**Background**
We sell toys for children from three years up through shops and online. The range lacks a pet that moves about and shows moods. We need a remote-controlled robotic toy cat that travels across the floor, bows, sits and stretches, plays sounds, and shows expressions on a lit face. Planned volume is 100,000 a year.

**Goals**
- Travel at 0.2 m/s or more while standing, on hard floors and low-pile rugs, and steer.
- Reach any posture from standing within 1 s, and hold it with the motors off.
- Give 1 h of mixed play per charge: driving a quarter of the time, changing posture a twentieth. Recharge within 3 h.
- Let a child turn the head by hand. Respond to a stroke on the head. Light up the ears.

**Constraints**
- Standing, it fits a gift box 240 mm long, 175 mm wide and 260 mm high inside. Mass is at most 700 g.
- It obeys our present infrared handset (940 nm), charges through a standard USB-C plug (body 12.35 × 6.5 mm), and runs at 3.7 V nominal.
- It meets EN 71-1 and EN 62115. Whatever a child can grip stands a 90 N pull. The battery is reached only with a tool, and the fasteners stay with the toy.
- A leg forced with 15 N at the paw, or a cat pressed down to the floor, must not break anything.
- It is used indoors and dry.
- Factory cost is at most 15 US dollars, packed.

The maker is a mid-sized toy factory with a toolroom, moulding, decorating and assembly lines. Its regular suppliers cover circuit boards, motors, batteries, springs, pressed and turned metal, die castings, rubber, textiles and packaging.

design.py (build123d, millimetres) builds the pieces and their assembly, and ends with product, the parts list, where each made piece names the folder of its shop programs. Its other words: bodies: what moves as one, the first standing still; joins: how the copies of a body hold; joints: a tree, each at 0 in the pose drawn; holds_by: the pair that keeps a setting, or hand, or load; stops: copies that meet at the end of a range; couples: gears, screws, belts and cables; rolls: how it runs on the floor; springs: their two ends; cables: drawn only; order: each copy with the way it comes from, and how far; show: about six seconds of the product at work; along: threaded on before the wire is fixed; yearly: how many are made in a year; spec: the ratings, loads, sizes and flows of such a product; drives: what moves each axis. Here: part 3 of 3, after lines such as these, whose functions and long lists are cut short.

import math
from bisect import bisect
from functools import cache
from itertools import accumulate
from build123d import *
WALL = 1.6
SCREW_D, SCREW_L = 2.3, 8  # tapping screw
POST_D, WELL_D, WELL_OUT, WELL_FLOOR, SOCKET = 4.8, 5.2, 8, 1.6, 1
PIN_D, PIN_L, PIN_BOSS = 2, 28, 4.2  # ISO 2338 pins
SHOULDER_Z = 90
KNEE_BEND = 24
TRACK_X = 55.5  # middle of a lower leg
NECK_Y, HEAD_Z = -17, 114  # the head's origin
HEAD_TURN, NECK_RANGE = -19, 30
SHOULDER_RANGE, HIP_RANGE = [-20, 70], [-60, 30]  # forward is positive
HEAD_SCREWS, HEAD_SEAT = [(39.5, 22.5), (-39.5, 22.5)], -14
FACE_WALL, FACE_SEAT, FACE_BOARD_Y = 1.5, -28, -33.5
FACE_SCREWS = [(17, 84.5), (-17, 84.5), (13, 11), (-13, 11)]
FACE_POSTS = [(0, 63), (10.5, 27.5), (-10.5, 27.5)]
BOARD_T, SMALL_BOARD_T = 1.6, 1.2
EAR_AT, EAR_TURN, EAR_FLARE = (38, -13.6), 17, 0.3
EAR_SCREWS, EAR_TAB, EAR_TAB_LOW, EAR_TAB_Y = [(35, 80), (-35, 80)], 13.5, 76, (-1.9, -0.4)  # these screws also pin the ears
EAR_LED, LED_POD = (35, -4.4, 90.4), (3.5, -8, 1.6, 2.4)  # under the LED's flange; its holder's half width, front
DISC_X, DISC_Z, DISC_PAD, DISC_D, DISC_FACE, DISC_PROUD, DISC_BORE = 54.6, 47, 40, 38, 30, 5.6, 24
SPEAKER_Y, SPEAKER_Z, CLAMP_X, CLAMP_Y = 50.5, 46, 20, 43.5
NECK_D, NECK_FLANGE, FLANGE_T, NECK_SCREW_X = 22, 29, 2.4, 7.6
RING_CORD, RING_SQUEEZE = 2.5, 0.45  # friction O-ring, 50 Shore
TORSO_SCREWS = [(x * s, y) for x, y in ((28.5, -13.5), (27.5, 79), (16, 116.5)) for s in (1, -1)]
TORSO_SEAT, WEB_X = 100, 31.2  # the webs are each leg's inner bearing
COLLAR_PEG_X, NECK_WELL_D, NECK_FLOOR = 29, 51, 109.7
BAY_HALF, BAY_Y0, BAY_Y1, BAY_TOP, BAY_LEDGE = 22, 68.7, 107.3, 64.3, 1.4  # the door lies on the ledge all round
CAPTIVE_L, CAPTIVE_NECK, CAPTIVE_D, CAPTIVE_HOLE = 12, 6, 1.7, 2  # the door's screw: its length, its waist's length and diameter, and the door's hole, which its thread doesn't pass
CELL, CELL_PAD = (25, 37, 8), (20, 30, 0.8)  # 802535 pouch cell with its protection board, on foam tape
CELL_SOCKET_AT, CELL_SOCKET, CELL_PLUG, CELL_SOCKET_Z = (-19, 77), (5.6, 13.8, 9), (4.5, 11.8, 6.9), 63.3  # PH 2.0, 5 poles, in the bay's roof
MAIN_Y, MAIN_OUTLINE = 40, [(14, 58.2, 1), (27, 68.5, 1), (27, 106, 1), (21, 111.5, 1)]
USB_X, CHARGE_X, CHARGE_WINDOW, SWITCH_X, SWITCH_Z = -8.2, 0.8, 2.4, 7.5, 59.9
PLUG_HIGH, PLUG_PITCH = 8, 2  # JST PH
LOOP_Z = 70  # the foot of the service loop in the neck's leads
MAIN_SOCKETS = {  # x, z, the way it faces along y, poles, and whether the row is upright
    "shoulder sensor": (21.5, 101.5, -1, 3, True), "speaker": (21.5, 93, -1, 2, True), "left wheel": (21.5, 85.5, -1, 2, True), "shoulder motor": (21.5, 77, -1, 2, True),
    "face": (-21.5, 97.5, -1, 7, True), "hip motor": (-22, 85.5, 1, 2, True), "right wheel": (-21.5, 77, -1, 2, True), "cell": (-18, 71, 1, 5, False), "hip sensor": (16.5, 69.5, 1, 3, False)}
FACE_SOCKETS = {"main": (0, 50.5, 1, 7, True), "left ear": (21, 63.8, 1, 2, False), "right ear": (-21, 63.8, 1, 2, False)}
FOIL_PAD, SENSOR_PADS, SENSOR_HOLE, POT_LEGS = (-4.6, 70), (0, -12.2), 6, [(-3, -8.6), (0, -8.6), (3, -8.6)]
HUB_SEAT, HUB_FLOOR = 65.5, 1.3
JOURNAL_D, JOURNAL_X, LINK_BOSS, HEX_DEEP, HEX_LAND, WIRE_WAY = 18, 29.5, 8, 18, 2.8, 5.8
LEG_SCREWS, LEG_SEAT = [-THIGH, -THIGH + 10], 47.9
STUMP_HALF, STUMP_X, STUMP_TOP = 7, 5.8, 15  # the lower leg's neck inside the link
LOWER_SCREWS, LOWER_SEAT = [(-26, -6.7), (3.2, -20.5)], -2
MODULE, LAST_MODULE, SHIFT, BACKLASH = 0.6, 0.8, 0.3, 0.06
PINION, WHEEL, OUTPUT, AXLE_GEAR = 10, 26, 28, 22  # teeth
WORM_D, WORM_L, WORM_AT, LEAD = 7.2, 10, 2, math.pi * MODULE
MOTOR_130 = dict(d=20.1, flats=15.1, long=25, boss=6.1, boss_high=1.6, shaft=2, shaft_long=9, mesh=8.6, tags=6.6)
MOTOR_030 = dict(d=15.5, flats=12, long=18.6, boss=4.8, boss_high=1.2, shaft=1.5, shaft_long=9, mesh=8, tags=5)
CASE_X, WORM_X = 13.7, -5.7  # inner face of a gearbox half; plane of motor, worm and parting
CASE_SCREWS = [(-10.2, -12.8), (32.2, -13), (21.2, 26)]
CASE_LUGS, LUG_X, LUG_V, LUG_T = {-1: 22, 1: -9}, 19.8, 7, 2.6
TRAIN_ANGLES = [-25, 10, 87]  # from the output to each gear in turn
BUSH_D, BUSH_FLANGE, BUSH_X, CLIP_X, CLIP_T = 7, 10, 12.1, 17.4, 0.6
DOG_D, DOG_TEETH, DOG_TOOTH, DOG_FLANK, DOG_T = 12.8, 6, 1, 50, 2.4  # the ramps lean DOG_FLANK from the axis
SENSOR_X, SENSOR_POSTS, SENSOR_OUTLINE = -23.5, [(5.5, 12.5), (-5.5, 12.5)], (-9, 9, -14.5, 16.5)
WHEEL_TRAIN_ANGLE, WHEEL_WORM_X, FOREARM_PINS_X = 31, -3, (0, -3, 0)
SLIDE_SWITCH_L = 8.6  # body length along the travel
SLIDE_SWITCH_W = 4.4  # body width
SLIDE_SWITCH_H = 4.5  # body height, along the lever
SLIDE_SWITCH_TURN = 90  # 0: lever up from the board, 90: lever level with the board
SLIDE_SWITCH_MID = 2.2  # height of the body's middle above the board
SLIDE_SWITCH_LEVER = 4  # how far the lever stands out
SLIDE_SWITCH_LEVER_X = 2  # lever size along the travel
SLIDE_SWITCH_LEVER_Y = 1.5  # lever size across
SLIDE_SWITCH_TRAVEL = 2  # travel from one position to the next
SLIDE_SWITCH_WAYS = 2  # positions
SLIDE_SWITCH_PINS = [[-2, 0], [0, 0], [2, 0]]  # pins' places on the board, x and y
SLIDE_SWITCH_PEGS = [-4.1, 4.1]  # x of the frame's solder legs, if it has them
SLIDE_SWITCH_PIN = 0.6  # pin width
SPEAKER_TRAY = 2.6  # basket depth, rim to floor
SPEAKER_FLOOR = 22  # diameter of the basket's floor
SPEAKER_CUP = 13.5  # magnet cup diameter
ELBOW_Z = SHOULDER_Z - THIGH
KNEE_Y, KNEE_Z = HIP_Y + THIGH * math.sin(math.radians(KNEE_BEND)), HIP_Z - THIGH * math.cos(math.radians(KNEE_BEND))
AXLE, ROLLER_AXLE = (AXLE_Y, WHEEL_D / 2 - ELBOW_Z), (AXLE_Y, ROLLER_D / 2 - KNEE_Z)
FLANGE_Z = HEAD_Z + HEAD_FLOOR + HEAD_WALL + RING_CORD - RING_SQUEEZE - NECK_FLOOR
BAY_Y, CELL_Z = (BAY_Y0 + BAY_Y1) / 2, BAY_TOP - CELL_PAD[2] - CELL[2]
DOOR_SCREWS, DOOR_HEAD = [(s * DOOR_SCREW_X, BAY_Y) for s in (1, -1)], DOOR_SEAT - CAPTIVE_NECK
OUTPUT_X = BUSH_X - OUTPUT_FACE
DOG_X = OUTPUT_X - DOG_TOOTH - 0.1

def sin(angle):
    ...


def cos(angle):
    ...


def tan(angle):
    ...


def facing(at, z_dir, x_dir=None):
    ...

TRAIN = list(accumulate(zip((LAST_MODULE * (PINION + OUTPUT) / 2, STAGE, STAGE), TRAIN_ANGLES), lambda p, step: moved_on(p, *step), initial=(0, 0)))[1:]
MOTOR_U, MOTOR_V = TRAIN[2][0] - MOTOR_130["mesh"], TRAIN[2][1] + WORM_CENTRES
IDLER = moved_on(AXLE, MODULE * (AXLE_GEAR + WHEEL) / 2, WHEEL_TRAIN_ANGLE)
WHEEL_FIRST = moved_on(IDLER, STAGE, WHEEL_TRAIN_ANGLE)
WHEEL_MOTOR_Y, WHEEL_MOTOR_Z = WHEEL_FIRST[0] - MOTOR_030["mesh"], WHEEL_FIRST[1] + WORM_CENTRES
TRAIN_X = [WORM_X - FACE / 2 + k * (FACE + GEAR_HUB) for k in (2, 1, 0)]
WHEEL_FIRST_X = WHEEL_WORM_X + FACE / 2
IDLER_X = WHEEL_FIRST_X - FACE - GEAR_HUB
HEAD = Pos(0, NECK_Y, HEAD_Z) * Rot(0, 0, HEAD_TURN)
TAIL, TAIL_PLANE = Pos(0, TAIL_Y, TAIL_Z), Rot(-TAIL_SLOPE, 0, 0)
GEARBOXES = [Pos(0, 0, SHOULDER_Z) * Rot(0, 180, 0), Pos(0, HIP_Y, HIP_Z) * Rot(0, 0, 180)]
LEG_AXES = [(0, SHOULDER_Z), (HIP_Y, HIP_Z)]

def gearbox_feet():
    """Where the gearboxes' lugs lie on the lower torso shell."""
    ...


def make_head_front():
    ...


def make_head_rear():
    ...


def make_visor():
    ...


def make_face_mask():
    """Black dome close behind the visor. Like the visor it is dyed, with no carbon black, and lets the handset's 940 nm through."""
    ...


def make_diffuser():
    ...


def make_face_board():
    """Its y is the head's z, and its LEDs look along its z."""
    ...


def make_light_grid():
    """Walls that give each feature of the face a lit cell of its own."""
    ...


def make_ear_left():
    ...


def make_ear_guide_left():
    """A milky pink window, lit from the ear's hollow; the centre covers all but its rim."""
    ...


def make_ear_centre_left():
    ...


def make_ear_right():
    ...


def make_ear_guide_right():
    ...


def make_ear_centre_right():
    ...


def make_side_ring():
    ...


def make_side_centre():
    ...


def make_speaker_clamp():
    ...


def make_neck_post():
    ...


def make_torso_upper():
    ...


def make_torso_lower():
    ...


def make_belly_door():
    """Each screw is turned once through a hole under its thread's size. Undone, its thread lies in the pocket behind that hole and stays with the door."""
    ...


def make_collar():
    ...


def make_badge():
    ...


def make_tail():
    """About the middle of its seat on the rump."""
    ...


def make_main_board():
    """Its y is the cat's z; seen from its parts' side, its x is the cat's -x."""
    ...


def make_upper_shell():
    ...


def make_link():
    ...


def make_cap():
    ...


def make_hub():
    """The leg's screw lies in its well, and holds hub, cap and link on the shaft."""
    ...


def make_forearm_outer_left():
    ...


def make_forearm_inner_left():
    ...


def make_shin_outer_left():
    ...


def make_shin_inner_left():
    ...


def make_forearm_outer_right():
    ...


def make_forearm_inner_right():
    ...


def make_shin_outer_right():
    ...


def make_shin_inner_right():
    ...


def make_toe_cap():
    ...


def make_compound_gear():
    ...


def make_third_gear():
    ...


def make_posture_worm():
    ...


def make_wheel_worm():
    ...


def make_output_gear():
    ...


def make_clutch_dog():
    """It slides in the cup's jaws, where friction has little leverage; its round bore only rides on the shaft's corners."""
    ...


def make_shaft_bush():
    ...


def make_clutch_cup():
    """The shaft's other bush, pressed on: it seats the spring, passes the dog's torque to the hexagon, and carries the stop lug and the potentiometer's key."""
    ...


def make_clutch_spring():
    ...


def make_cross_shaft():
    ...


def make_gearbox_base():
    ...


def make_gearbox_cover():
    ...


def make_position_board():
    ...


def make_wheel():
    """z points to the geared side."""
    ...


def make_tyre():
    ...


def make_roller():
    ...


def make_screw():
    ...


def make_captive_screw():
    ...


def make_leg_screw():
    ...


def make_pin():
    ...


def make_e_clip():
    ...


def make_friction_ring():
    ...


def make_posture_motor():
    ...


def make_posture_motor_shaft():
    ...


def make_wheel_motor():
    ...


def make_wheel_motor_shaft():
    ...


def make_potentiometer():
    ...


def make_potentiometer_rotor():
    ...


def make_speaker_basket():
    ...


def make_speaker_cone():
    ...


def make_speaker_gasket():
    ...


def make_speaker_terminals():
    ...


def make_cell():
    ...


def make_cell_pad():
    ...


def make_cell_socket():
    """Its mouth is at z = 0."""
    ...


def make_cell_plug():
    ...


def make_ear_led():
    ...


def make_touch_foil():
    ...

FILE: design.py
def make_slide_switch_body():
    run = SLIDE_SWITCH_TRAVEL * (SLIDE_SWITCH_WAYS - 1)
    with BuildPart() as body:
        with Locations(Location((0, 0, SLIDE_SWITCH_MID), (SLIDE_SWITCH_TURN, 0, 0))):
            Box(SLIDE_SWITCH_L - 0.4, SLIDE_SWITCH_W - 0.4, SLIDE_SWITCH_H)  # base
            with Locations((0, 0, 0.4)):
                Box(SLIDE_SWITCH_L, SLIDE_SWITCH_W, SLIDE_SWITCH_H - 0.8)  # steel frame folded round it
            with Locations((0, 0, SLIDE_SWITCH_H / 2)):
                Box(SLIDE_SWITCH_LEVER_X + run + 0.2, SLIDE_SWITCH_LEVER_Y + 0.2, 2, mode=Mode.SUBTRACT)
        with Locations(*[(x, y, -1.2) for x, y in SLIDE_SWITCH_PINS]):
            Box(SLIDE_SWITCH_PIN, 0.4, 4)
        for x in SLIDE_SWITCH_PEGS:
            with Locations((x, 0, -1)):
                Box(0.3, 1.1, 4)
    return body.part


def make_slide_switch_lever():
    with BuildPart() as lever:  # drawn at the -x end of its travel
        with Locations(Location((-SLIDE_SWITCH_TRAVEL * (SLIDE_SWITCH_WAYS - 1) / 2, 0, SLIDE_SWITCH_MID), (SLIDE_SWITCH_TURN, 0, 0))):
            with Locations((0, 0, SLIDE_SWITCH_H / 2 - 0.95)):
                Box(SLIDE_SWITCH_LEVER_X, SLIDE_SWITCH_LEVER_Y, SLIDE_SWITCH_LEVER + 0.95, align=(Align.CENTER, Align.CENTER, Align.MIN))
    return lever.part


# ---------------------------------------------------------------- places; pairs are listed left then right, and front then rear
X, Y, Z = Vector(1, 0, 0), Vector(0, 1, 0), Vector(0, 0, 1)
SIDES = (1, -1)
EARS = [HEAD * Pos(s * EAR_AT[0], EAR_AT[1], 0) * Rot(0, 0, s * EAR_TURN) for s in SIDES]
DISCS = [HEAD * facing((s * DISC_X, 0, DISC_Z), s * X, Y) for s in SIDES]
LEGS = [Pos(0, *at) * Rot(bend, 0, 0) * Rot(0, 0, turn) for at, bend in zip(LEG_AXES, (0, KNEE_BEND)) for turn in (0, 180)]
PAWS = [(Pos(s * TRACK_X, *at), s) for at in ((0, ELBOW_Z), (KNEE_Y, KNEE_Z)) for s in SIDES]
SHAFT_ANGLES = (0, 60 - KNEE_BEND)  # the hind legs sit one flat further round, so that both gearboxes have the same stops
SPEAKER = HEAD * facing((0, SPEAKER_Y, SPEAKER_Z), Y, -X)
LEDS = [HEAD * facing((s * EAR_LED[0], *EAR_LED[1:]), Z, Y) for s in SIDES]
SWITCH = facing((SWITCH_X, MAIN_Y + BOARD_T, SWITCH_Z), Y, -X)


def on_axle(x, at, angle=0, way=1):
    """A gear at x on an axle that lies along x, with a tooth at the given angle."""
    return facing((x, *at), way * X, (0, cos(angle), sin(angle)))


def in_mesh(angle, teeth, mate_teeth, toward):
    """The angle of a gear's mate, which lies in the direction toward."""
    return toward + 180 + 180 / mate_teeth - (angle - toward) * teeth / mate_teeth


def train_angles(shaft_angle):
    """Of the third, second and first gear of a gearbox."""
    stages = zip((OUTPUT, WHEEL, WHEEL), (PINION, PINION, PINION), TRAIN_ANGLES)
    return list(accumulate(stages, lambda angle, stage: in_mesh(angle, *stage), initial=shaft_angle))[1:]


def worm_on(motor, wheel_angle):
    """The worm on its motor's shaft, turned so that its groove takes a tooth of the wheel below."""
    tooth = motor["mesh"] - WORM_AT + math.radians(90 - wheel_angle) * MODULE * WHEEL / 2
    return Pos(0, 0, WORM_AT) * Rot(0, 0, -360 * tooth / LEAD % 360)


def in_head(places, y, way=1):
    return [HEAD * facing((x, y, z), way * Y, X) for x, z in places]


def on_shafts(*ends):
    """A place on each cross shaft for every end (x, way)."""
    return [box * on_axle(x, (0, 0), angle, way) for box, angle in zip(GEARBOXES, SHAFT_ANGLES) for x, way in ends]


GEARS = [[box * on_axle(x, at, angle) for x, at, angle in zip(TRAIN_X, TRAIN, train_angles(shaft))] for box, shaft in zip(GEARBOXES, SHAFT_ANGLES)]
MOTORS = [box * facing((WORM_X, MOTOR_U, MOTOR_V), Y, -Z) for box in GEARBOXES]
IDLER_ANGLE = in_mesh(0, AXLE_GEAR, WHEEL, WHEEL_TRAIN_ANGLE)
FIRST_ANGLE = in_mesh(IDLER_ANGLE, WHEEL, PINION, WHEEL_TRAIN_ANGLE)
WHEELS = [paw * on_axle(0, AXLE, 0, -s) for paw, s in PAWS[:2]]
WHEEL_GEARS = [[paw * on_axle(s * x, at, angle, -s) for x, at, angle in ((IDLER_X, IDLER, IDLER_ANGLE), (WHEEL_FIRST_X, WHEEL_FIRST, FIRST_ANGLE))] for paw, s in PAWS[:2]]
WHEEL_MOTORS = [paw * facing((s * WHEEL_WORM_X, WHEEL_MOTOR_Y, WHEEL_MOTOR_Z), Y, -Z) for paw, s in PAWS[:2]]
ROLLERS = [paw * on_axle(0, ROLLER_AXLE) for paw, s in PAWS[2:]]

if __name__ == "__main__":
    screw, leg_screw, pin, e_clip, ear_led = make_screw(), make_leg_screw(), make_pin(), make_e_clip(), make_ear_led()
    captive_screw = make_captive_screw()
    side_ring, side_centre, link, upper_shell, cap, hub, toe_cap = make_side_ring(), make_side_centre(), make_link(), make_upper_shell(), make_cap(), make_hub(), make_toe_cap()
    gearbox_base, gearbox_cover, gear, third_gear, output_gear = make_gearbox_base(), make_gearbox_cover(), make_compound_gear(), make_third_gear(), make_output_gear()
    cross_shaft, shaft_bush, clutch_cup, clutch_dog, clutch_spring = make_cross_shaft(), make_shaft_bush(), make_clutch_cup(), make_clutch_dog(), make_clutch_spring()
    position_board, potentiometer, potentiometer_rotor = make_position_board(), make_potentiometer(), make_potentiometer_rotor()
    posture_motor, posture_motor_shaft, posture_worm = make_posture_motor(), make_posture_motor_shaft(), make_posture_worm()
    wheel_motor, wheel_motor_shaft, wheel_worm = make_wheel_motor(), make_wheel_motor_shaft(), make_wheel_worm()
    wheel, tyre, roller = make_wheel(), make_tyre(), make_roller()
    assembly = Compound(children=[
        Pos() * make_torso_lower(),  # Lower torso-1
        Pos() * make_torso_upper(),  # Upper torso-1
        *[facing((*at, TORSO_SEAT - WELL_FLOOR), -Z) * screw for at in TORSO_SCREWS],  # Torso screw
        Pos() * make_belly_door(),  # Belly door-1
        *[facing((*at, DOOR_HEAD), -Z) * captive_screw for at in DOOR_SCREWS],  # Door screw
        Pos(0, BAY_Y, CELL_Z) * make_cell(),  # Cell-1
        Pos(0, BAY_Y, BAY_TOP) * make_cell_pad(),  # Cell pad-1
        Pos(*CELL_SOCKET_AT, CELL_SOCKET_Z) * make_cell_socket(),  # Cell socket-1
        Pos(*CELL_SOCKET_AT, CELL_SOCKET_Z) * make_cell_plug(),  # Cell plug-1
        facing((0, MAIN_Y, 0), Y, -X) * make_main_board(),  # Main board-1
        SWITCH * make_slide_switch_body(),  # Switch-1
        SWITCH * make_slide_switch_lever(),  # Switch lever-1
        Pos() * make_badge(),  # Badge-1
        Pos() * make_collar(),  # Collar-1
        TAIL * make_tail(),  # Tail-1
        Pos(0, NECK_Y, NECK_FLOOR) * make_neck_post(),  # Neck post-1
        *[facing((s * NECK_SCREW_X, NECK_Y, NECK_FLOOR - WALL), -Z) * screw for s in SIDES],  # Neck screw
        Pos(0, NECK_Y, NECK_FLOOR + FLANGE_Z - (RING_CORD - RING_SQUEEZE) / 2) * make_friction_ring(),  # Friction ring-1
        HEAD * make_head_front(),  # Front head shell-1
        HEAD * make_head_rear(),  # Rear head shell-1
        *[place * screw for place in in_head(HEAD_SCREWS, HEAD_SEAT + WELL_FLOOR) + in_head(EAR_SCREWS, EAR_TAB_Y[1] + WELL_FLOOR)],  # Head screw
        HEAD * make_visor(),  # Visor-1
        HEAD * make_face_mask(),  # Face mask-1
        *[place * screw for place in in_head(FACE_SCREWS, FACE_SEAT + 2 * FACE_WALL)],  # Visor screw
        HEAD * make_diffuser(),  # Diffuser-1
        HEAD * make_light_grid(),  # Light grid-1
        HEAD * facing((0, FACE_BOARD_Y + SMALL_BOARD_T, 0), -Y, X) * make_face_board(),  # Face board-1
        *[place * screw for place in in_head(FACE_POSTS, FACE_BOARD_Y + SMALL_BOARD_T)],  # Face screw
        HEAD * make_touch_foil(),  # Touch foil-1
        HEAD * make_ear_left(),  # Left ear-1
        HEAD * make_ear_right(),  # Right ear-1
        EARS[0] * make_ear_guide_left(),  # Left light guide-1
        EARS[1] * make_ear_guide_right(),  # Right light guide-1
        EARS[0] * make_ear_centre_left(),  # Left ear centre-1
        EARS[1] * make_ear_centre_right(),  # Right ear centre-1
        *[place * ear_led for place in LEDS],  # Ear LED
        *[place * side_ring for place in DISCS],  # Side ring
        *[place * side_centre for place in DISCS],  # Side disc
        SPEAKER * make_speaker_basket(),  # Speaker-1
        SPEAKER * make_speaker_cone(),  # Speaker cone-1
        SPEAKER * make_speaker_gasket(),  # Speaker gasket-1
        SPEAKER * make_speaker_terminals(),  # Speaker terminals-1
        HEAD * facing((0, CLAMP_Y, SPEAKER_Z), Y, -X) * make_speaker_clamp(),  # Speaker clamp-1
        *[place * screw for place in in_head([(s * CLAMP_X, SPEAKER_Z) for s in SIDES], CLAMP_Y - WELL_FLOOR, -1)],  # Speaker screw
        *[box * gearbox_base for box in GEARBOXES],  # Gearbox base
        *[box * gearbox_cover for box in GEARBOXES],  # Gearbox cover
        *[box * on_axle(WORM_X - WELL_FLOOR, at, way=-1) * screw for box in GEARBOXES for at in CASE_SCREWS],  # Gearbox screw
        *[Pos(foot + LUG_T * Z) * screw for foot in gearbox_feet()],  # Foot screw
        *[box * on_axle(-PIN_L / 2, at) * pin for box in GEARBOXES for at in TRAIN],  # Gear pin
        *[place * posture_motor for place in MOTORS],  # Posture motor
        *[place * posture_motor_shaft for place in MOTORS],  # Posture motor shaft
        *[place * worm_on(MOTOR_130, train_angles(angle)[-1]) * posture_worm for place, angle in zip(MOTORS, SHAFT_ANGLES)],  # Posture worm
        *[train[2] * gear for train in GEARS],  # First gear
        *[train[1] * gear for train in GEARS],  # Second gear
        *[train[0] * third_gear for train in GEARS],  # Third gear
        *[place * output_gear for place in on_shafts((OUTPUT_X, 1))],  # Output gear
        *[place * clutch_dog for place in on_shafts((DOG_X, 1))],  # Clutch dog
        *[place * clutch_spring for place in on_shafts((-BUSH_X, 1))],  # Clutch spring
        *[place * cross_shaft for place in on_shafts((0, 1))],  # Cross shaft
        *[place * shaft_bush for place in on_shafts((BUSH_X, 1))],  # Shaft bush
        *[place * clutch_cup for place in on_shafts((-BUSH_X, -1))],  # Clutch cup
        *[place * Rot(0, 0, turn) * e_clip for place, turn in zip(on_shafts((CLIP_X, 1), (-CLIP_X, -1)), (-90, 90) * 2)],  # E-clip
        *[box * on_axle(SENSOR_X - SMALL_BOARD_T, (0, 0)) * position_board for box in GEARBOXES],  # Position board
        *[box * on_axle(SENSOR_X, (0, 0)) * potentiometer for box in GEARBOXES],  # Potentiometer
        *[place * potentiometer_rotor for place in on_shafts((SENSOR_X, 1))],  # Potentiometer rotor
        *[box * on_axle(SENSOR_X - SMALL_BOARD_T, at, way=-1) * screw for box in GEARBOXES for at in SENSOR_POSTS],  # Sensor screw
        *[leg * link for leg in LEGS],  # Link
        *[leg * upper_shell for leg in LEGS],  # Upper leg shell
        *[leg * on_axle(LEG_SEAT - WELL_FLOOR, (0, z), way=-1) * screw for leg in LEGS for z in LEG_SCREWS],  # Link screw
        *[leg * cap for leg in LEGS],  # Joint cap
        *[leg * on_axle(HUB_SEAT + HUB_FLOOR, (0, 0)) * leg_screw for leg in LEGS],  # Leg screw
        *[leg * on_axle(HUB_SEAT, (0, 0)) * hub for leg in LEGS],  # Hub
        PAWS[0][0] * make_forearm_outer_left(),  # Left outer forearm-1
        PAWS[0][0] * make_forearm_inner_left(),  # Left inner forearm-1
        PAWS[1][0] * make_forearm_outer_right(),  # Right outer forearm-1
        PAWS[1][0] * make_forearm_inner_right(),  # Right inner forearm-1
        PAWS[2][0] * make_shin_outer_left(),  # Left outer shin-1
        PAWS[2][0] * make_shin_inner_left(),  # Left inner shin-1
        PAWS[3][0] * make_shin_outer_right(),  # Right outer shin-1
        PAWS[3][0] * make_shin_inner_right(),  # Right inner shin-1
        *[paw * on_axle(s * (LOWER_SEAT - WELL_FLOOR), at, way=-s) * screw for paw, s in PAWS for at in LOWER_SCREWS],  # Paw screw
        *[paw * toe_cap for paw, s in PAWS],  # Toe cap
        *[paw * on_axle(s * x - PIN_L / 2, at) * pin for paw, s in PAWS[:2] for x, at in zip(FOREARM_PINS_X, (AXLE, IDLER, WHEEL_FIRST))],  # Forearm pin
        *[paw * on_axle(-PIN_L / 2, ROLLER_AXLE) * pin for paw, s in PAWS[2:]],  # Roller pin
        *[place * wheel_motor for place in WHEEL_MOTORS],  # Wheel motor
        *[place * wheel_motor_shaft for place in WHEEL_MOTORS],  # Wheel motor shaft
        *[place * worm_on(MOTOR_030, FIRST_ANGLE) * wheel_worm for place in WHEEL_MOTORS],  # Wheel worm
        *[train[1] * gear for train in WHEEL_GEARS],  # Forearm gear
        *[train[0] * gear for train in WHEEL_GEARS],  # Idler
        *[place * wheel for place in WHEELS],  # Wheel
        *[place * tyre for place in WHEELS],  # Tyre
        *[place * roller for place in ROLLERS],  # Roller
    ])


# ---------------------------------------------------------------- the product
WHITE, PINK, ROSE, GREY, DARK, BLACK, IVORY = (f"{colour} plastic" for colour in ("#f3efea", "#e8609f", "#f02fb4", "#77787a", "#45403f", "#0b0b0c", "#ecebe2"))
LOUDSPEAKER, SPEAKER_PARTS = "small loudspeaker 28 x 5, 8 ohm, 0.5 W, with EVA foam gasket", ("Speaker", "Speaker cone", "Speaker gasket", "Speaker terminals")
POSTURE_MOTOR, WHEEL_MOTOR = (f"small brushed DC motor {size}, 3.7 V, 13000 rpm, knurled shaft, suppressed by a varistor ring" for size in ("130", "030"))
HANDS, ENDS, AXES = ("Left", "Right"), ("front", "rear"), ("shoulders", "hips")


def made(material, finish, *names, folder=None):
    return {name: {"folder": folder or name.lower().replace(" ", "_"), "material": material, "finish": finish} for name in names}


def bought(what, *names, **more):
    return {name: {"bought": what, **more} for name in names}

def copies(name, *numbers):
    return [f"{name}-{n}" for n in numbers]


def each(n, *names):
    return [f"{name}-{n}" for name in names]


def share(name, n, count):
    """The copies of a name that belong to the nth of several like units."""
    return copies(name, *range((n - 1) * count + 1, n * count + 1))


def xyz(place, *point):
    return [round(v, 2) + 0 for v in (place * Pos(*point)).position]


def way(place, direction):
    return [round(v, 4) + 0 for v in (place * Pos(direction)).position - place.position]


def put(names, direction=None, travel=30, place=Pos()):
    step = {"put": [names] if isinstance(names, str) else names}
    return step if direction is None else {**step, "from": way(place, direction), "travel": travel}


def group(name, *steps):
    return {"group": name, "steps": list(steps)}


def hinge(name, on, place, axis, **more):
    return {"name": name, "type": "hinge", "on": on, "moves": name, "at": xyz(place, 0, 0, 0), "axis": list(axis), **more}


def geared(follows, drive, ratio, *between):
    return {"follows": follows, "drive": drive, "ratio": ratio, "between": list(between)}


def halves(n):
    """The inner and outer shell of the nth lower leg."""
    return [f"{HANDS[(n - 1) % 2]} {side} {'forearm' if n < 3 else 'shin'}-1" for side in ("inner", "outer")]


def leg_pair(n):
    """All that swings with the nth cross shaft."""
    names = each(n, "Cross shaft", "Output gear", "Clutch dog", "Clutch spring", "Clutch cup", "Shaft bush", "Potentiometer rotor") + share("E-clip", n, 2)
    for k in (2 * n - 1, 2 * n):
        names += each(k, "Link", "Upper leg shell", "Joint cap", "Leg screw", "Hub", "Toe cap") + halves(k) + share("Link screw", k, 2) + share("Paw screw", k, 2)
        names += [f"Wheel motor-{k}", *share("Forearm pin", k, 3)] if n == 1 else [f"Roller pin-{k - 2}"]
    return names


def gearbox_steps(n):
    box, end = GEARBOXES[n - 1], ENDS[n - 1]
    clips = share("E-clip", n, 2)
    clip_way = Vector(0, -sin(SHAFT_ANGLES[n - 1]), cos(SHAFT_ANGLES[n - 1]))
    return [
        group(f"{end} motor", put(each(n, "Posture motor", "Posture motor shaft")), put(f"Posture worm-{n}", Y, 12, box)),
        group(f"{end} shaft", put(f"Cross shaft-{n}"), put(clips[0], clip_way, 10, box), put(f"Shaft bush-{n}", -X, 82, box), put(f"Output gear-{n}", -X, 80, box),
              put(f"Clutch dog-{n}", -X, 72, box), put(f"Clutch spring-{n}", -X, 70, box), put(f"Clutch cup-{n}", -X, 68, box), put(clips[1], clip_way, 10, box)),
        group(f"{end} sensor", put(f"Position board-{n}"), put(each(n, "Potentiometer", "Potentiometer rotor"), X, 10, box)),
        group(f"{end} gearbox", put(f"Gearbox base-{n}"), put(share("Gear pin", n, 3), X, 30, box), put(f"First gear-{n}", X, 25, box), put(f"@{end} motor", X, 35, box),
              put(f"Second gear-{n}", X, 25, box), put(f"Third gear-{n}", X, 25, box), put(f"@{end} shaft", X, 80, box), put(f"Gearbox cover-{n}", X, 70, box),
              put(share("Gearbox screw", n, 3), -X, 25, box), put(f"@{end} sensor", -X, 50, box), put(share("Sensor screw", n, 2), -X, 12, box))]


def leg_steps(n):
    out, (inner, outer) = PAWS[n - 1][1] * X, halves(n)
    if n < 3:
        before = [group(f"wheel motor {n}", put(each(n, "Wheel motor", "Wheel motor shaft")), put(f"Wheel worm-{n}", Y, 12)), group(f"wheel {n}", put(f"Wheel-{n}"), put(f"Tyre-{n}", out, 12))]
        inside = [put(share("Forearm pin", n, 3), out), put(f"Idler-{n}", out), put(f"Forearm gear-{n}", out), put(f"@wheel motor {n}", out), put(f"@wheel {n}", out)]
    else:
        before, inside = [], [put(f"Roller pin-{n - 2}", out), put(f"Roller-{n - 2}", out)]
    return [*before, group(f"paw {n}", put(inner), *inside, put(f"Toe cap-{n}", out, 40), put(outer, out), put(share("Paw screw", n, 2), -out)),
            group(f"leg {n}", put(f"Link-{n}"), put(f"@paw {n}", out, 40), put(f"Upper leg shell-{n}", out, 40), put(share("Link screw", n, 2), -out, 20), put(f"Joint cap-{n}", out, 35))]


def head_steps():
    ears = [group(f"guide {n}", put(f"{hand} light guide-1"), put(f"{hand} ear centre-1", -Y, 8, ear)) for n, hand, ear in zip((1, 2), HANDS, EARS)]
    ears += [group(f"ear {n}", put(f"{hand} ear-1"), put(f"@guide {n}", -Y, 18, ear)) for n, hand, ear in zip((1, 2), HANDS, EARS)]
    discs = [group(f"disc {n}", put(f"Side disc-{n}"), put(f"Side ring-{n}", Z, 10, place)) for n, place in zip((1, 2), DISCS)]
    back, front = (Y, 70, HEAD), (-Y, 70, HEAD)
    return [*ears, *discs,
            group("face", put("Face mask-1"), put("Diffuser-1", *back), put("Light grid-1", *back), put("Face board-1", *back), put(share("Face screw", 1, 3), *back)),
            group("neck", put("Neck post-1"), put("Friction ring-1", -Z, 12)),
            group("back of the head", put("Rear head shell-1"), put(each(1, *SPEAKER_PARTS), *front), put("Speaker clamp-1", *front), put(copies("Speaker screw", 1, 2), *front)),
            group("head", put("Front head shell-1"), {"put": ["Touch foil-1"], "path": [[0, 0, -12], way(HEAD, 30 * Y)]}, put("Visor-1", *back), put("@face", *back),
                  put(share("Visor screw", 1, 4), *back), put(copies("Ear LED", 1, 2), *back), put("@disc 1", *back), put("@disc 2", *back), put("@neck", *back), put("@back of the head", *back),
                  put("@ear 1", Z, 40), put("@ear 2", Z, 40), put(share("Head screw", 1, 4), *back))]


def point(place, *at):
    return (place * Pos(*at)).position


def plug(name, pole=0):
    """A wire's last two corners, up to its place in a plug; pole counts from the middle of the row."""
    sockets, place, front, thick = (MAIN_SOCKETS, Pos(), MAIN_Y, BOARD_T) if name in MAIN_SOCKETS else (FACE_SOCKETS, HEAD, FACE_BOARD_Y, SMALL_BOARD_T)
    x, z, side, poles, upright = sockets[name]
    foot = Vector(x, front + thick * (side > 0), z) + (Z if upright else X) * pole * PLUG_PITCH
    return [point(place, foot + Y * side * out) for out in (PLUG_HIGH + 3.5, 0)]


def lead(d, colour, *runs):
    """A wire along runs (body, corners), bent round each corner; between two bodies it hangs free."""
    through = []
    for body, corners in runs:
        corners = [Vector(c) for c in corners]
        ways = [(b - a).normalized() for a, b in zip(corners, corners[1:])]
        through.append((body, corners[0], ways[0]))
        for corner, come, go in zip(corners[1:], ways, ways[1:]):
            leg = max(3.7 * d * tan(come.get_angle(go) / 2), 1)
            through += [(body, corner - come * leg, come), (body, corner + go * leg, go)]
        through.append((body, corners[-1], ways[-1]))
    return {"d": d, "finish": f"{colour} plastic", "through": [[body, [round(v, 2) + 0 for v in at], [round(v, 3) + 0 for v in to]] for body, at, to in through]}


def wheel_lead(k, pole, colour):
    (paw, s), tag = PAWS[k], WHEEL_MOTOR_Z + pole * MOTOR_030["tags"]
    back, off = WHEEL_MOTOR_Y - MOTOR_030["long"] - 1.2, pole * 0.5
    start = [(s * WHEEL_WORM_X, back, tag), *([(s * 3, back, tag), (s * 6.5, back + 4.4, tag), (s * 6.5, back + 4.4, -13.2)] if pole < 0 else [(s * 6, back, tag)])]
    forearm = [point(paw, *p) for p in (*start, (s * (6 - off), -18, -12.6 + off), (s * off, 3.7, -12.6 + off), (s * off, 3.7, STUMP_TOP + 4))]
    journal = [(s * 51, off, SHOULDER_Z - WIRE_WAY), (s * (26.6 - off), off, SHOULDER_Z - WIRE_WAY), (s * (26.6 - off), 6, SHOULDER_Z - WIRE_WAY - 1.5)]
    slack = [(s * (28.2 - off), 10, 73), (s * (28.2 - off), 15, 67.5), (s * (28.2 - off), 21.5, 73)]
    return lead(0.9, colour, ("shoulders", forearm + journal), ("torso", slack + plug(f"{HANDS[k].lower()} wheel", pole / 2)))


def motor_lead(k, pole, colour):
    back, off = -MOTOR_130["long"] - 1.2, pole * 0.55
    start = [point(MOTORS[k], (pole, -pole)[k] * MOTOR_130["tags"], 0, z) for z in (back, back - 9.2)]
    around = [(20, -20, 70 + off), (26, 17, 71.5 + off)] if k == 0 else [(-19, 111, 104 + off), (-21, 66, 100 + off), (-22, 60, 86 + 2 * off)]
    return lead(0.9, colour, ("torso", start + around + plug(("shoulder motor", "hip motor")[k], pole / 2)))


def sensor_lead(k, pole, colour):
    off = pole * 0.75
    start = [point(GEARBOXES[k], SENSOR_X + x, SENSOR_PADS[0] + pole * PLUG_PITCH, SENSOR_PADS[1]) for x in (0, 4 - off)]
    around = [(19.5 + off, 18, 101.5 + 2 * pole)] if k == 0 else [(19.5, 82, 72 + off), (24.6, 72.5, 70.5 + off), (22, 62, 69.5 + off)]
    return lead(0.7, colour, ("torso", start + around + plug(("shoulder sensor", "hip sensor")[k], (pole, -pole)[k])))


def cell_leads(pole, d, colour):
    """From the cell to its plug, and from the socket in the bay's roof to the main board."""
    x, y = CELL_SOCKET_AT[0], CELL_SOCKET_AT[1] + pole * PLUG_PITCH
    low, top, high = CELL_Z + 1.8, CELL_SOCKET_Z + CELL_SOCKET[2], 79.8 + 1.3 * pole
    return [lead(d, colour, ("torso", [(-CELL[0] / 2, y, low), (x, y, low), (x, y, CELL_SOCKET_Z - 1.4)])),
            lead(d, colour, ("torso", [(x, y, top), (x, y, high), (x, 64, high), *plug("cell", pole)]))]


def face_lead(pole, d, colour, dx=0, dy=0):
    """Like the speaker's, it hangs in a loop before the gearbox, long enough to plug it in with the upper shell lifted."""
    head = [plug("main", pole)[1], point(HEAD, dx, dy - 1, FACE_SOCKETS["main"][1] + pole * PLUG_PITCH), point(HEAD, dx, dy - 1, 26)]
    torso = [(dx - 1, dy - 20, 118), (dx - 1, dy - 20, LOOP_Z - dx), (-dx - 20, dy - 20, LOOP_Z - dx), (-dx - 20, dy - 20, 98.5 + dx), (dx / 2 - 21.5, 10, 97.5 + pole * PLUG_PITCH), plug("face", pole)[1]]
    return lead(d, colour, ("neck", head), ("torso", torso))


def speaker_lead(pole, colour):
    off, pad = pole * 0.45, point(SPEAKER, -pole * SPEAKER_CUP * 0.1, -(SPEAKER_FLOOR + SPEAKER_CUP) / 4, -SPEAKER_TRAY - 1.2)
    head = [pad, point(HEAD, off, 3, 37), point(HEAD, off, 3, 24)]
    return lead(0.8, colour, ("neck", head), ("torso", [(2.2, -17.4 + off, 118), (2.2, -17.4 + off, LOOP_Z + 6), (17.3 - off, -17.4 + off, LOOP_Z + 6), (17.3 - off, -17.4 + off, 104.4), (17.3 - off, 12, 104.4), *plug("speaker", pole / 2)]))


def ear_lead(k, pole, colour):
    """It lies wholly in the front head shell, and is plugged in while the head is open."""
    s, leg, y = SIDES[k], point(LEDS[k], pole * 1.25, 0, -3.5), EAR_LED[1] + pole * 1.25
    return lead(0.7, colour, ("neck", [leg, point(HEAD, s * 28, y, 84.5), point(HEAD, s * 22 + pole, y - 4, 72), *plug(f"{HANDS[k].lower()} ear", pole / 2)]))


def foil_lead():
    x, z = FOIL_PAD
    return lead(0.7, "yellow", ("neck", [point(HEAD, *p) for p in ((x, -12, 98.5), (x, -12, z), (x, FACE_BOARD_Y + SMALL_BOARD_T, z))]))


POLES = ((1, "red"), (-1, "black"))

product = {
    "name": "Robot cat",
    "yearly": 100000,
    "pieces": {
        **made("ABS", WHITE, "Lower torso", "Upper torso", "Belly door", "Front head shell", "Rear head shell", "Neck post", "Speaker clamp", "Light grid", "Side disc", "Upper leg shell",
               "Gearbox base", "Gearbox cover", *(f"{hand} {part}" for hand in HANDS for part in ("ear", "ear centre", "outer forearm", "inner forearm", "outer shin", "inner shin"))),
        **made("ABS", GREY, "Link", "Toe cap"),
        **made("ABS", DARK, "Badge"),
        **made("ABS", "#c81e6e plastic", "Collar"),
        **made("PC", BLACK, "Face mask"),  # infrared-transmitting black grade
        **made("PC", "#101010 clear", "Visor"),  # infrared-transmitting smoke tint
        **made("PC", PINK, "Joint cap", "Hub", "Side ring"),
        **made("PC", ROSE, "Left light guide", "Right light guide"),
        **made("PC", "#c8f7e8 plastic", "Diffuser"),
        **made("TPE", "#f0478f plastic", "Tail"),
        **made("TPE", "#55565a rubber", "Tyre"),
        **made("acetal (POM)", IVORY, "First gear", "Second gear", "Forearm gear", "Idler", folder="compound_gear"),
        **made("acetal (POM)", IVORY, "Third gear", "Output gear", "Clutch cup", "Shaft bush", "Wheel", "Roller"),
        **made("PA6", IVORY, "Posture worm", "Wheel worm", "Clutch dog"),
        **made("steel C45", "blackened steel", "Cross shaft"),
        **made("spring steel", "steel", "Clutch spring"),
        **made("FR4", "green", "Main board", "Face board", "Position board"),
        **bought("TAPPING 2.3x8", *(f"{place} screw" for place in ("Torso", "Neck", "Head", "Visor", "Face", "Speaker", "Gearbox", "Foot", "Sensor", "Link", "Paw"))),
        **bought("captive pan-head tapping screw 2.3 x 12, waisted to 1.7 over 6", "Door screw", material="steel", finish="zinc steel", grams=0.4,
                 threads=[{"male": True, "d": SCREW_D, "pitch": -1, "from": [0, 0, -CAPTIVE_NECK], "to": [0, 0, -CAPTIVE_L]}]),
        **bought("ISO7045 M2x10", "Leg screw"),  # locked by a nylon patch
        **bought("ISO2338 2x28", "Gear pin", "Forearm pin", "Roller pin"),
        **bought("DIN6799 3.2", "E-clip"),
        **bought("ORING 22x2.5", "Friction ring"),
        **bought("LED 3", "Ear LED"),
        **bought(POSTURE_MOTOR, "Posture motor", material="steel", finish="zinc steel", grams=16.6),
        **bought(POSTURE_MOTOR, "Posture motor shaft", material="steel", finish="steel", grams=0.27),
        **bought(WHEEL_MOTOR, "Wheel motor", material="steel", finish="zinc steel", grams=10.8),
        **bought(WHEEL_MOTOR, "Wheel motor shaft", material="steel", finish="steel", grams=0.16),
        **bought("hollow-shaft potentiometer 14 mm, 10k, no end stop, for a 4 mm hexagon", "Potentiometer", material="PA6", finish=BLACK, grams=0.9),
        **bought("hollow-shaft potentiometer 14 mm, 10k, no end stop, for a 4 mm hexagon", "Potentiometer rotor", material="PA6", finish=IVORY, grams=0.2),
        **bought("slide switch SPDT, 8.6 x 4.4, 2 mm travel, lever 4, right angle", "Switch", material="zinc steel", finish="zinc steel", grams=0.37),
        **bought("slide switch SPDT, 8.6 x 4.4, 2 mm travel, lever 4, right angle", "Switch lever", material="pom", finish=BLACK, grams=0.04),
        **bought(LOUDSPEAKER, "Speaker", material="zinc steel", finish="zinc steel", grams=5.2),
        **bought(LOUDSPEAKER, "Speaker cone", material="paper or polyester film", finish="black", grams=0.16, flexible=True),
        **bought(LOUDSPEAKER, "Speaker gasket", material="foam", finish="grey", grams=0.02),
        **bought(LOUDSPEAKER, "Speaker terminals", material="epoxy board with solder pads", finish="green", grams=0.03),
        **bought("lithium polymer cell 802535, 3.7 V, 0.65 Ah, 10 C, with protection and thermistor", "Cell", material="aluminium", finish="aluminium", grams=14),  # an insulated foil pouch
        **bought("wire-to-wire connector PH 2.0, 5 poles, socket", "Cell socket", material="PA6", finish=IVORY, grams=0.7),
        **bought("wire-to-wire connector PH 2.0, 5 poles, plug", "Cell plug", material="PA6", finish=IVORY, grams=0.4),
        **bought("double-sided foam tape 20 x 30 x 0.8", "Cell pad", material="foam", finish="white", grams=0.05),
        **bought("self-adhesive copper foil 24 x 16", "Touch foil", material="copper", finish="copper", grams=0.2),
    },
    # The output gears run free on their bushes and drive the shafts only through the clutches; they are listed with the shafts, as when these don't slip
    "bodies": {
        "torso": ["Lower torso-1"],
        "neck": [*each(1, "Front head shell", "Rear head shell", "Visor", "Face mask", "Diffuser", "Light grid", "Face board", "Touch foil", "Speaker clamp", *SPEAKER_PARTS),
                 *(f"{hand} {part}-1" for hand in HANDS for part in ("ear", "light guide", "ear centre")), *share("Head screw", 1, 4), *share("Visor screw", 1, 4), *share("Face screw", 1, 3),
                 *(name for n in (1, 2) for name in each(n, "Ear LED", "Side ring", "Side disc", "Speaker screw"))],
        "power switch": ["Switch lever-1"],
        **{axis: leg_pair(n) for n, axis in zip((1, 2), AXES)},
        **{f"{end} {name.lower()}": each(n, name) for n, end in zip((1, 2), ENDS) for name in ("Third gear", "Second gear", "First gear")},
        **{f"{end} rotor": each(n, "Posture motor shaft", "Posture worm") for n, end in zip((1, 2), ENDS)},
        **{f"{hand.lower()} {body}": each(n, *names) for n, hand in zip((1, 2), HANDS) for body, *names in (
            ("wheel", "Wheel", "Tyre"), ("idler", "Idler"), ("forearm gear", "Forearm gear"), ("rotor", "Wheel motor shaft", "Wheel worm"), ("roller", "Roller"))},
    },
    "joins": [
        ["Cell pad-1", "Cell-1", "glue"], ["Cell pad-1", "Lower torso-1", "glue"], ["Touch foil-1", "Front head shell-1", "glue"],  # self-adhesive, and they peel off
        ["Tail-1", "Upper torso-1", "snap"], ["Switch-1", "Main board-1", "solder"],
        *([f"{a}-{n}", f"{b}-{n}", how] for n in (1, 2) for a, b, how in (
            ("Side ring", "Side disc", "glue"), ("Posture worm", "Posture motor shaft", "press"), ("Wheel worm", "Wheel motor shaft", "press"),
            ("Clutch cup", "Cross shaft", "press"), ("Tyre", "Wheel", "press"), ("Potentiometer", "Position board", "solder"))),
        *([f"Link-{n}", f"Cross shaft-{(n + 1) // 2}", "press"] for n in (1, 2, 3, 4)),
        ["Cell socket-1", "Lower torso-1", "glue"],
        ["Cell plug-1", "Cell socket-1", "press"],  # held by its contacts and a friction latch
        *([f"{hand} light guide-1", f"{hand} {part}-1", "glue"] for hand in HANDS for part in ("ear", "ear centre")),
        *([f"Ear LED-{n}", "Front head shell-1", "glue"] for n in (1, 2)),
    ],
    "joints": [
        *(hinge(axis, "torso", box, -X, range=span) for axis, box, span in zip(AXES, GEARBOXES, (SHOULDER_RANGE, HIP_RANGE))),
        hinge("neck", "torso", HEAD, Z, range=[-NECK_RANGE - HEAD_TURN, NECK_RANGE - HEAD_TURN], holds_by=["Friction ring-1", "Front head shell-1"]),  # the ring bears on both head shells
        {"name": "power switch", "type": "slide", "on": "torso", "moves": "power switch", "at": xyz(SWITCH, 0, 0, 0), "axis": list(-X), "range": [0, 2], "holds_by": ["Switch lever-1", "Switch-1"]},
        *(hinge(f"{end} {name} gear", "torso", place, -X) for end, train in zip(ENDS, GEARS) for name, place in zip(("third", "second", "first"), train)),
        *(hinge(f"{end} rotor", "torso", place, way(place, Z)) for end, place in zip(ENDS, MOTORS)),
        *(joint for k, hand in enumerate(("left", "right")) for joint in (
            hinge(f"{hand} wheel", "shoulders", WHEELS[k], X), hinge(f"{hand} idler", "shoulders", WHEEL_GEARS[k][0], X), hinge(f"{hand} forearm gear", "shoulders", WHEEL_GEARS[k][1], X),
            hinge(f"{hand} rotor", "shoulders", WHEEL_MOTORS[k], Y), hinge(f"{hand} roller", "hips", ROLLERS[k], X))),
    ],
    # The controller keeps the legs within their ranges by the potentiometers. A leg forced by hand slips its clutch until the cup's lug meets a rib of the gearbox, so its wires can't be wound up.
    # A cat that is pressed down slips its clutches and comes to lie on its chest or belly, or with its head on its forearms, before a lug meets a rib.
    # Hind toes and forearms share a track, so the controller also keeps the hips' angle at most 30 degrees ahead of the shoulders', and moves the pair that makes room first.
    # The gearboxes are run to the standing pose before the legs are pressed on in a jig.
    "stops": [{"joint": "neck", "at": s * NECK_RANGE - HEAD_TURN, "between": ["Rear head shell-1", "Neck post-1"]} for s in SIDES],
    "couples": [
        *(couple for n, end, axis in zip((1, 2), ENDS, AXES) for couple in (
            geared(f"{end} third gear", axis, -OUTPUT / PINION, *each(n, "Third gear", "Output gear")),
            geared(f"{end} second gear", f"{end} third gear", -WHEEL / PINION, *each(n, "Second gear", "Third gear")),
            geared(f"{end} first gear", f"{end} second gear", -WHEEL / PINION, *each(n, "First gear", "Second gear")),
            geared(f"{end} rotor", f"{end} first gear", WHEEL, *each(n, "Posture worm", "First gear")))),
        *(couple for n, hand in ((1, "left"), (2, "right")) for couple in (
            geared(f"{hand} idler", f"{hand} wheel", -AXLE_GEAR / WHEEL, *each(n, "Idler", "Wheel")),
            geared(f"{hand} forearm gear", f"{hand} idler", -WHEEL / PINION, *each(n, "Forearm gear", "Idler")),
            geared(f"{hand} rotor", f"{hand} forearm gear", WHEEL, *each(n, "Wheel worm", "Forearm gear")))),
    ],
    "rolls": {"along": list(-Y), "wheels": [["left wheel", "Tyre-1"], ["right wheel", "Tyre-2"], ["left roller", "Roller-1"], ["right roller", "Roller-2"]]},
    # 492 to 1 on the legs, whose worst pose asks 0.19 N m, and 57 to 1 on the wheels; the speeds are at a light load, the peaks at the bridges' current limits. The worms hold without power.
    "drives": [
        *({"joint": axis, "by": each(n, "Posture motor", "Posture motor shaft"), "rated": 0.25, "peak": 0.31, "speed": 100} for n, axis in zip((1, 2), AXES)),
        *({"joint": f"{hand} wheel", "by": each(n, "Wheel motor", "Wheel motor shaft"), "rated": 0.02, "peak": 0.025, "speed": 1100} for n, hand in ((1, "left"), (2, "right"))),
    ],
    # Each spring stands between cup and dog, which turn together; the dog's 1 mm lift in a slip has no joint
    "springs": [{"copy": f"Clutch spring-{n}", "from": [axis, xyz(box, -BUSH_X, 0, 0)], "to": [axis, xyz(box, DOG_X - DOG_T, 0, 0)]} for n, axis, box in zip((1, 2), AXES, GEARBOXES)],
    # Rails. VBAT: the cell, 3.7 V, 6.5 A, by two PH contacts and two AWG 24 wires a pole (4 A) and a resettable fuse that holds 4 A; a TP4056 charges it at 0.3 A from USB-C, 5 V, reads its
    # thermistor, and lights an LED in the belly's window. VM: VBAT behind two MOSFETs that the slide switch turns on; it feeds both motor drivers, the amplifier (0.2 A) and the regulator.
    # +3V3: 0.15 A, for controller, memory, sensors and face. The controller reads VM, and stops the motors at 3.5 V on the resting cell.
    # Motors: one bridge each of two DRV8411 (1.65 to 11 V, 0.4 ohm, 4 A at peak), by a red and black pair; the wheel motors' pairs pass through the shoulder journals. At rated torque a leg pair
    # takes 0.8 A and a wheel 0.5 A. Sense resistors make the bridges chop at 1 A and 0.6 A, at every start and stall, so the cat never draws over 3.6 A, and VM (0.18 ohm) stays at 2.85 V or more.
    # A held wheel's motor then makes 0.8 W. The controller sees a blocked leg by its potentiometer and a blocked wheel by its sense resistor, and switches that motor off after 2 s.
    # Potentiometers: two analogue inputs, by three wires each. Speaker: PAM8302 amplifier, by a pair through the neck.
    # Face board with infrared receiver and touch chip: a supply pair and a 5-core bundle through the neck. Ear LEDs and touch foil: from the face board. There is no brake, fan or stop button.
    "cables": [
        *(wire for pole in ((2, 1.2, "red"), (1, 1.2, "black"), (0, 1.2, "red"), (-1, 1.2, "black"), (-2, 0.8, "white")) for wire in cell_leads(*pole)), foil_lead(),
        face_lead(-3, 0.7, "red", -1.3, -0.4), face_lead(-2, 0.7, "black", -1.3, 0.4), face_lead(1, 1.8, "grey"),
        *(sensor_lead(k, *pole) for k in (0, 1) for pole in ((-1, "red"), (0, "yellow"), (1, "black"))),
        *(speaker_lead(*pole) for pole in POLES), *(wire(k, *pole) for wire in (motor_lead, wheel_lead, ear_lead) for k in (0, 1) for pole in POLES),
    ],
    "order": [
        *gearbox_steps(1), *gearbox_steps(2), *(step for n in (1, 2, 3, 4) for step in leg_steps(n)), *head_steps(),
        group("back", put("Upper torso-1"), put("Tail-1", Z, 12, TAIL_PLANE), put("Collar-1", Z), put("@head", Z), put(copies("Neck screw", 1, 2), -Z, 40)),
        group("main board", put("Main board-1"), put(each(1, "Switch", "Switch lever"), Y, 10)),
        put("Lower torso-1"), put("Badge-1", Z), put("Cell socket-1", Z, 40), put("@front gearbox", Z, 50), put("@rear gearbox", Z, 50), put(share("Foot screw", 1, 4), Z, 35), put("@main board", Z, 65),
        *(step for n, leg in zip((1, 2, 3, 4), LEGS) for step in (put(f"@leg {n}", X, 40, leg), put(f"Hub-{n}", X, 10, leg), put(f"Leg screw-{n}", X, 18, leg))),
        put("@back", Z, 45), put(share("Torso screw", 1, 6), -Z, 60), put("Cell pad-1", -Z, 20), put("Cell-1", -Z, 20), put("Cell plug-1", -Z, 20), put("Belly door-1", -Z, 15), put(copies("Door screw", 1, 2), -Z, 20),
    ],
    "show": [
        {"move": {"power switch": 2}, "light": True, "seconds": 0.3},
        {"move": {"roll": 150}, "seconds": 1.3},
        {"move": {"shoulders": 60}, "seconds": 0.9},
        {"move": {"shoulders": 0, "neck": 40}, "seconds": 0.9},
        {"move": {"hips": 28}, "seconds": 0.7},
        {"move": {"hips": 0, "neck": 0}, "seconds": 0.8},
        {"move": {"roll": 40}, "seconds": 1.1},
    ],
    "spec": {"grams": 560, "volts": 3.7, "run_hours": 1},
}
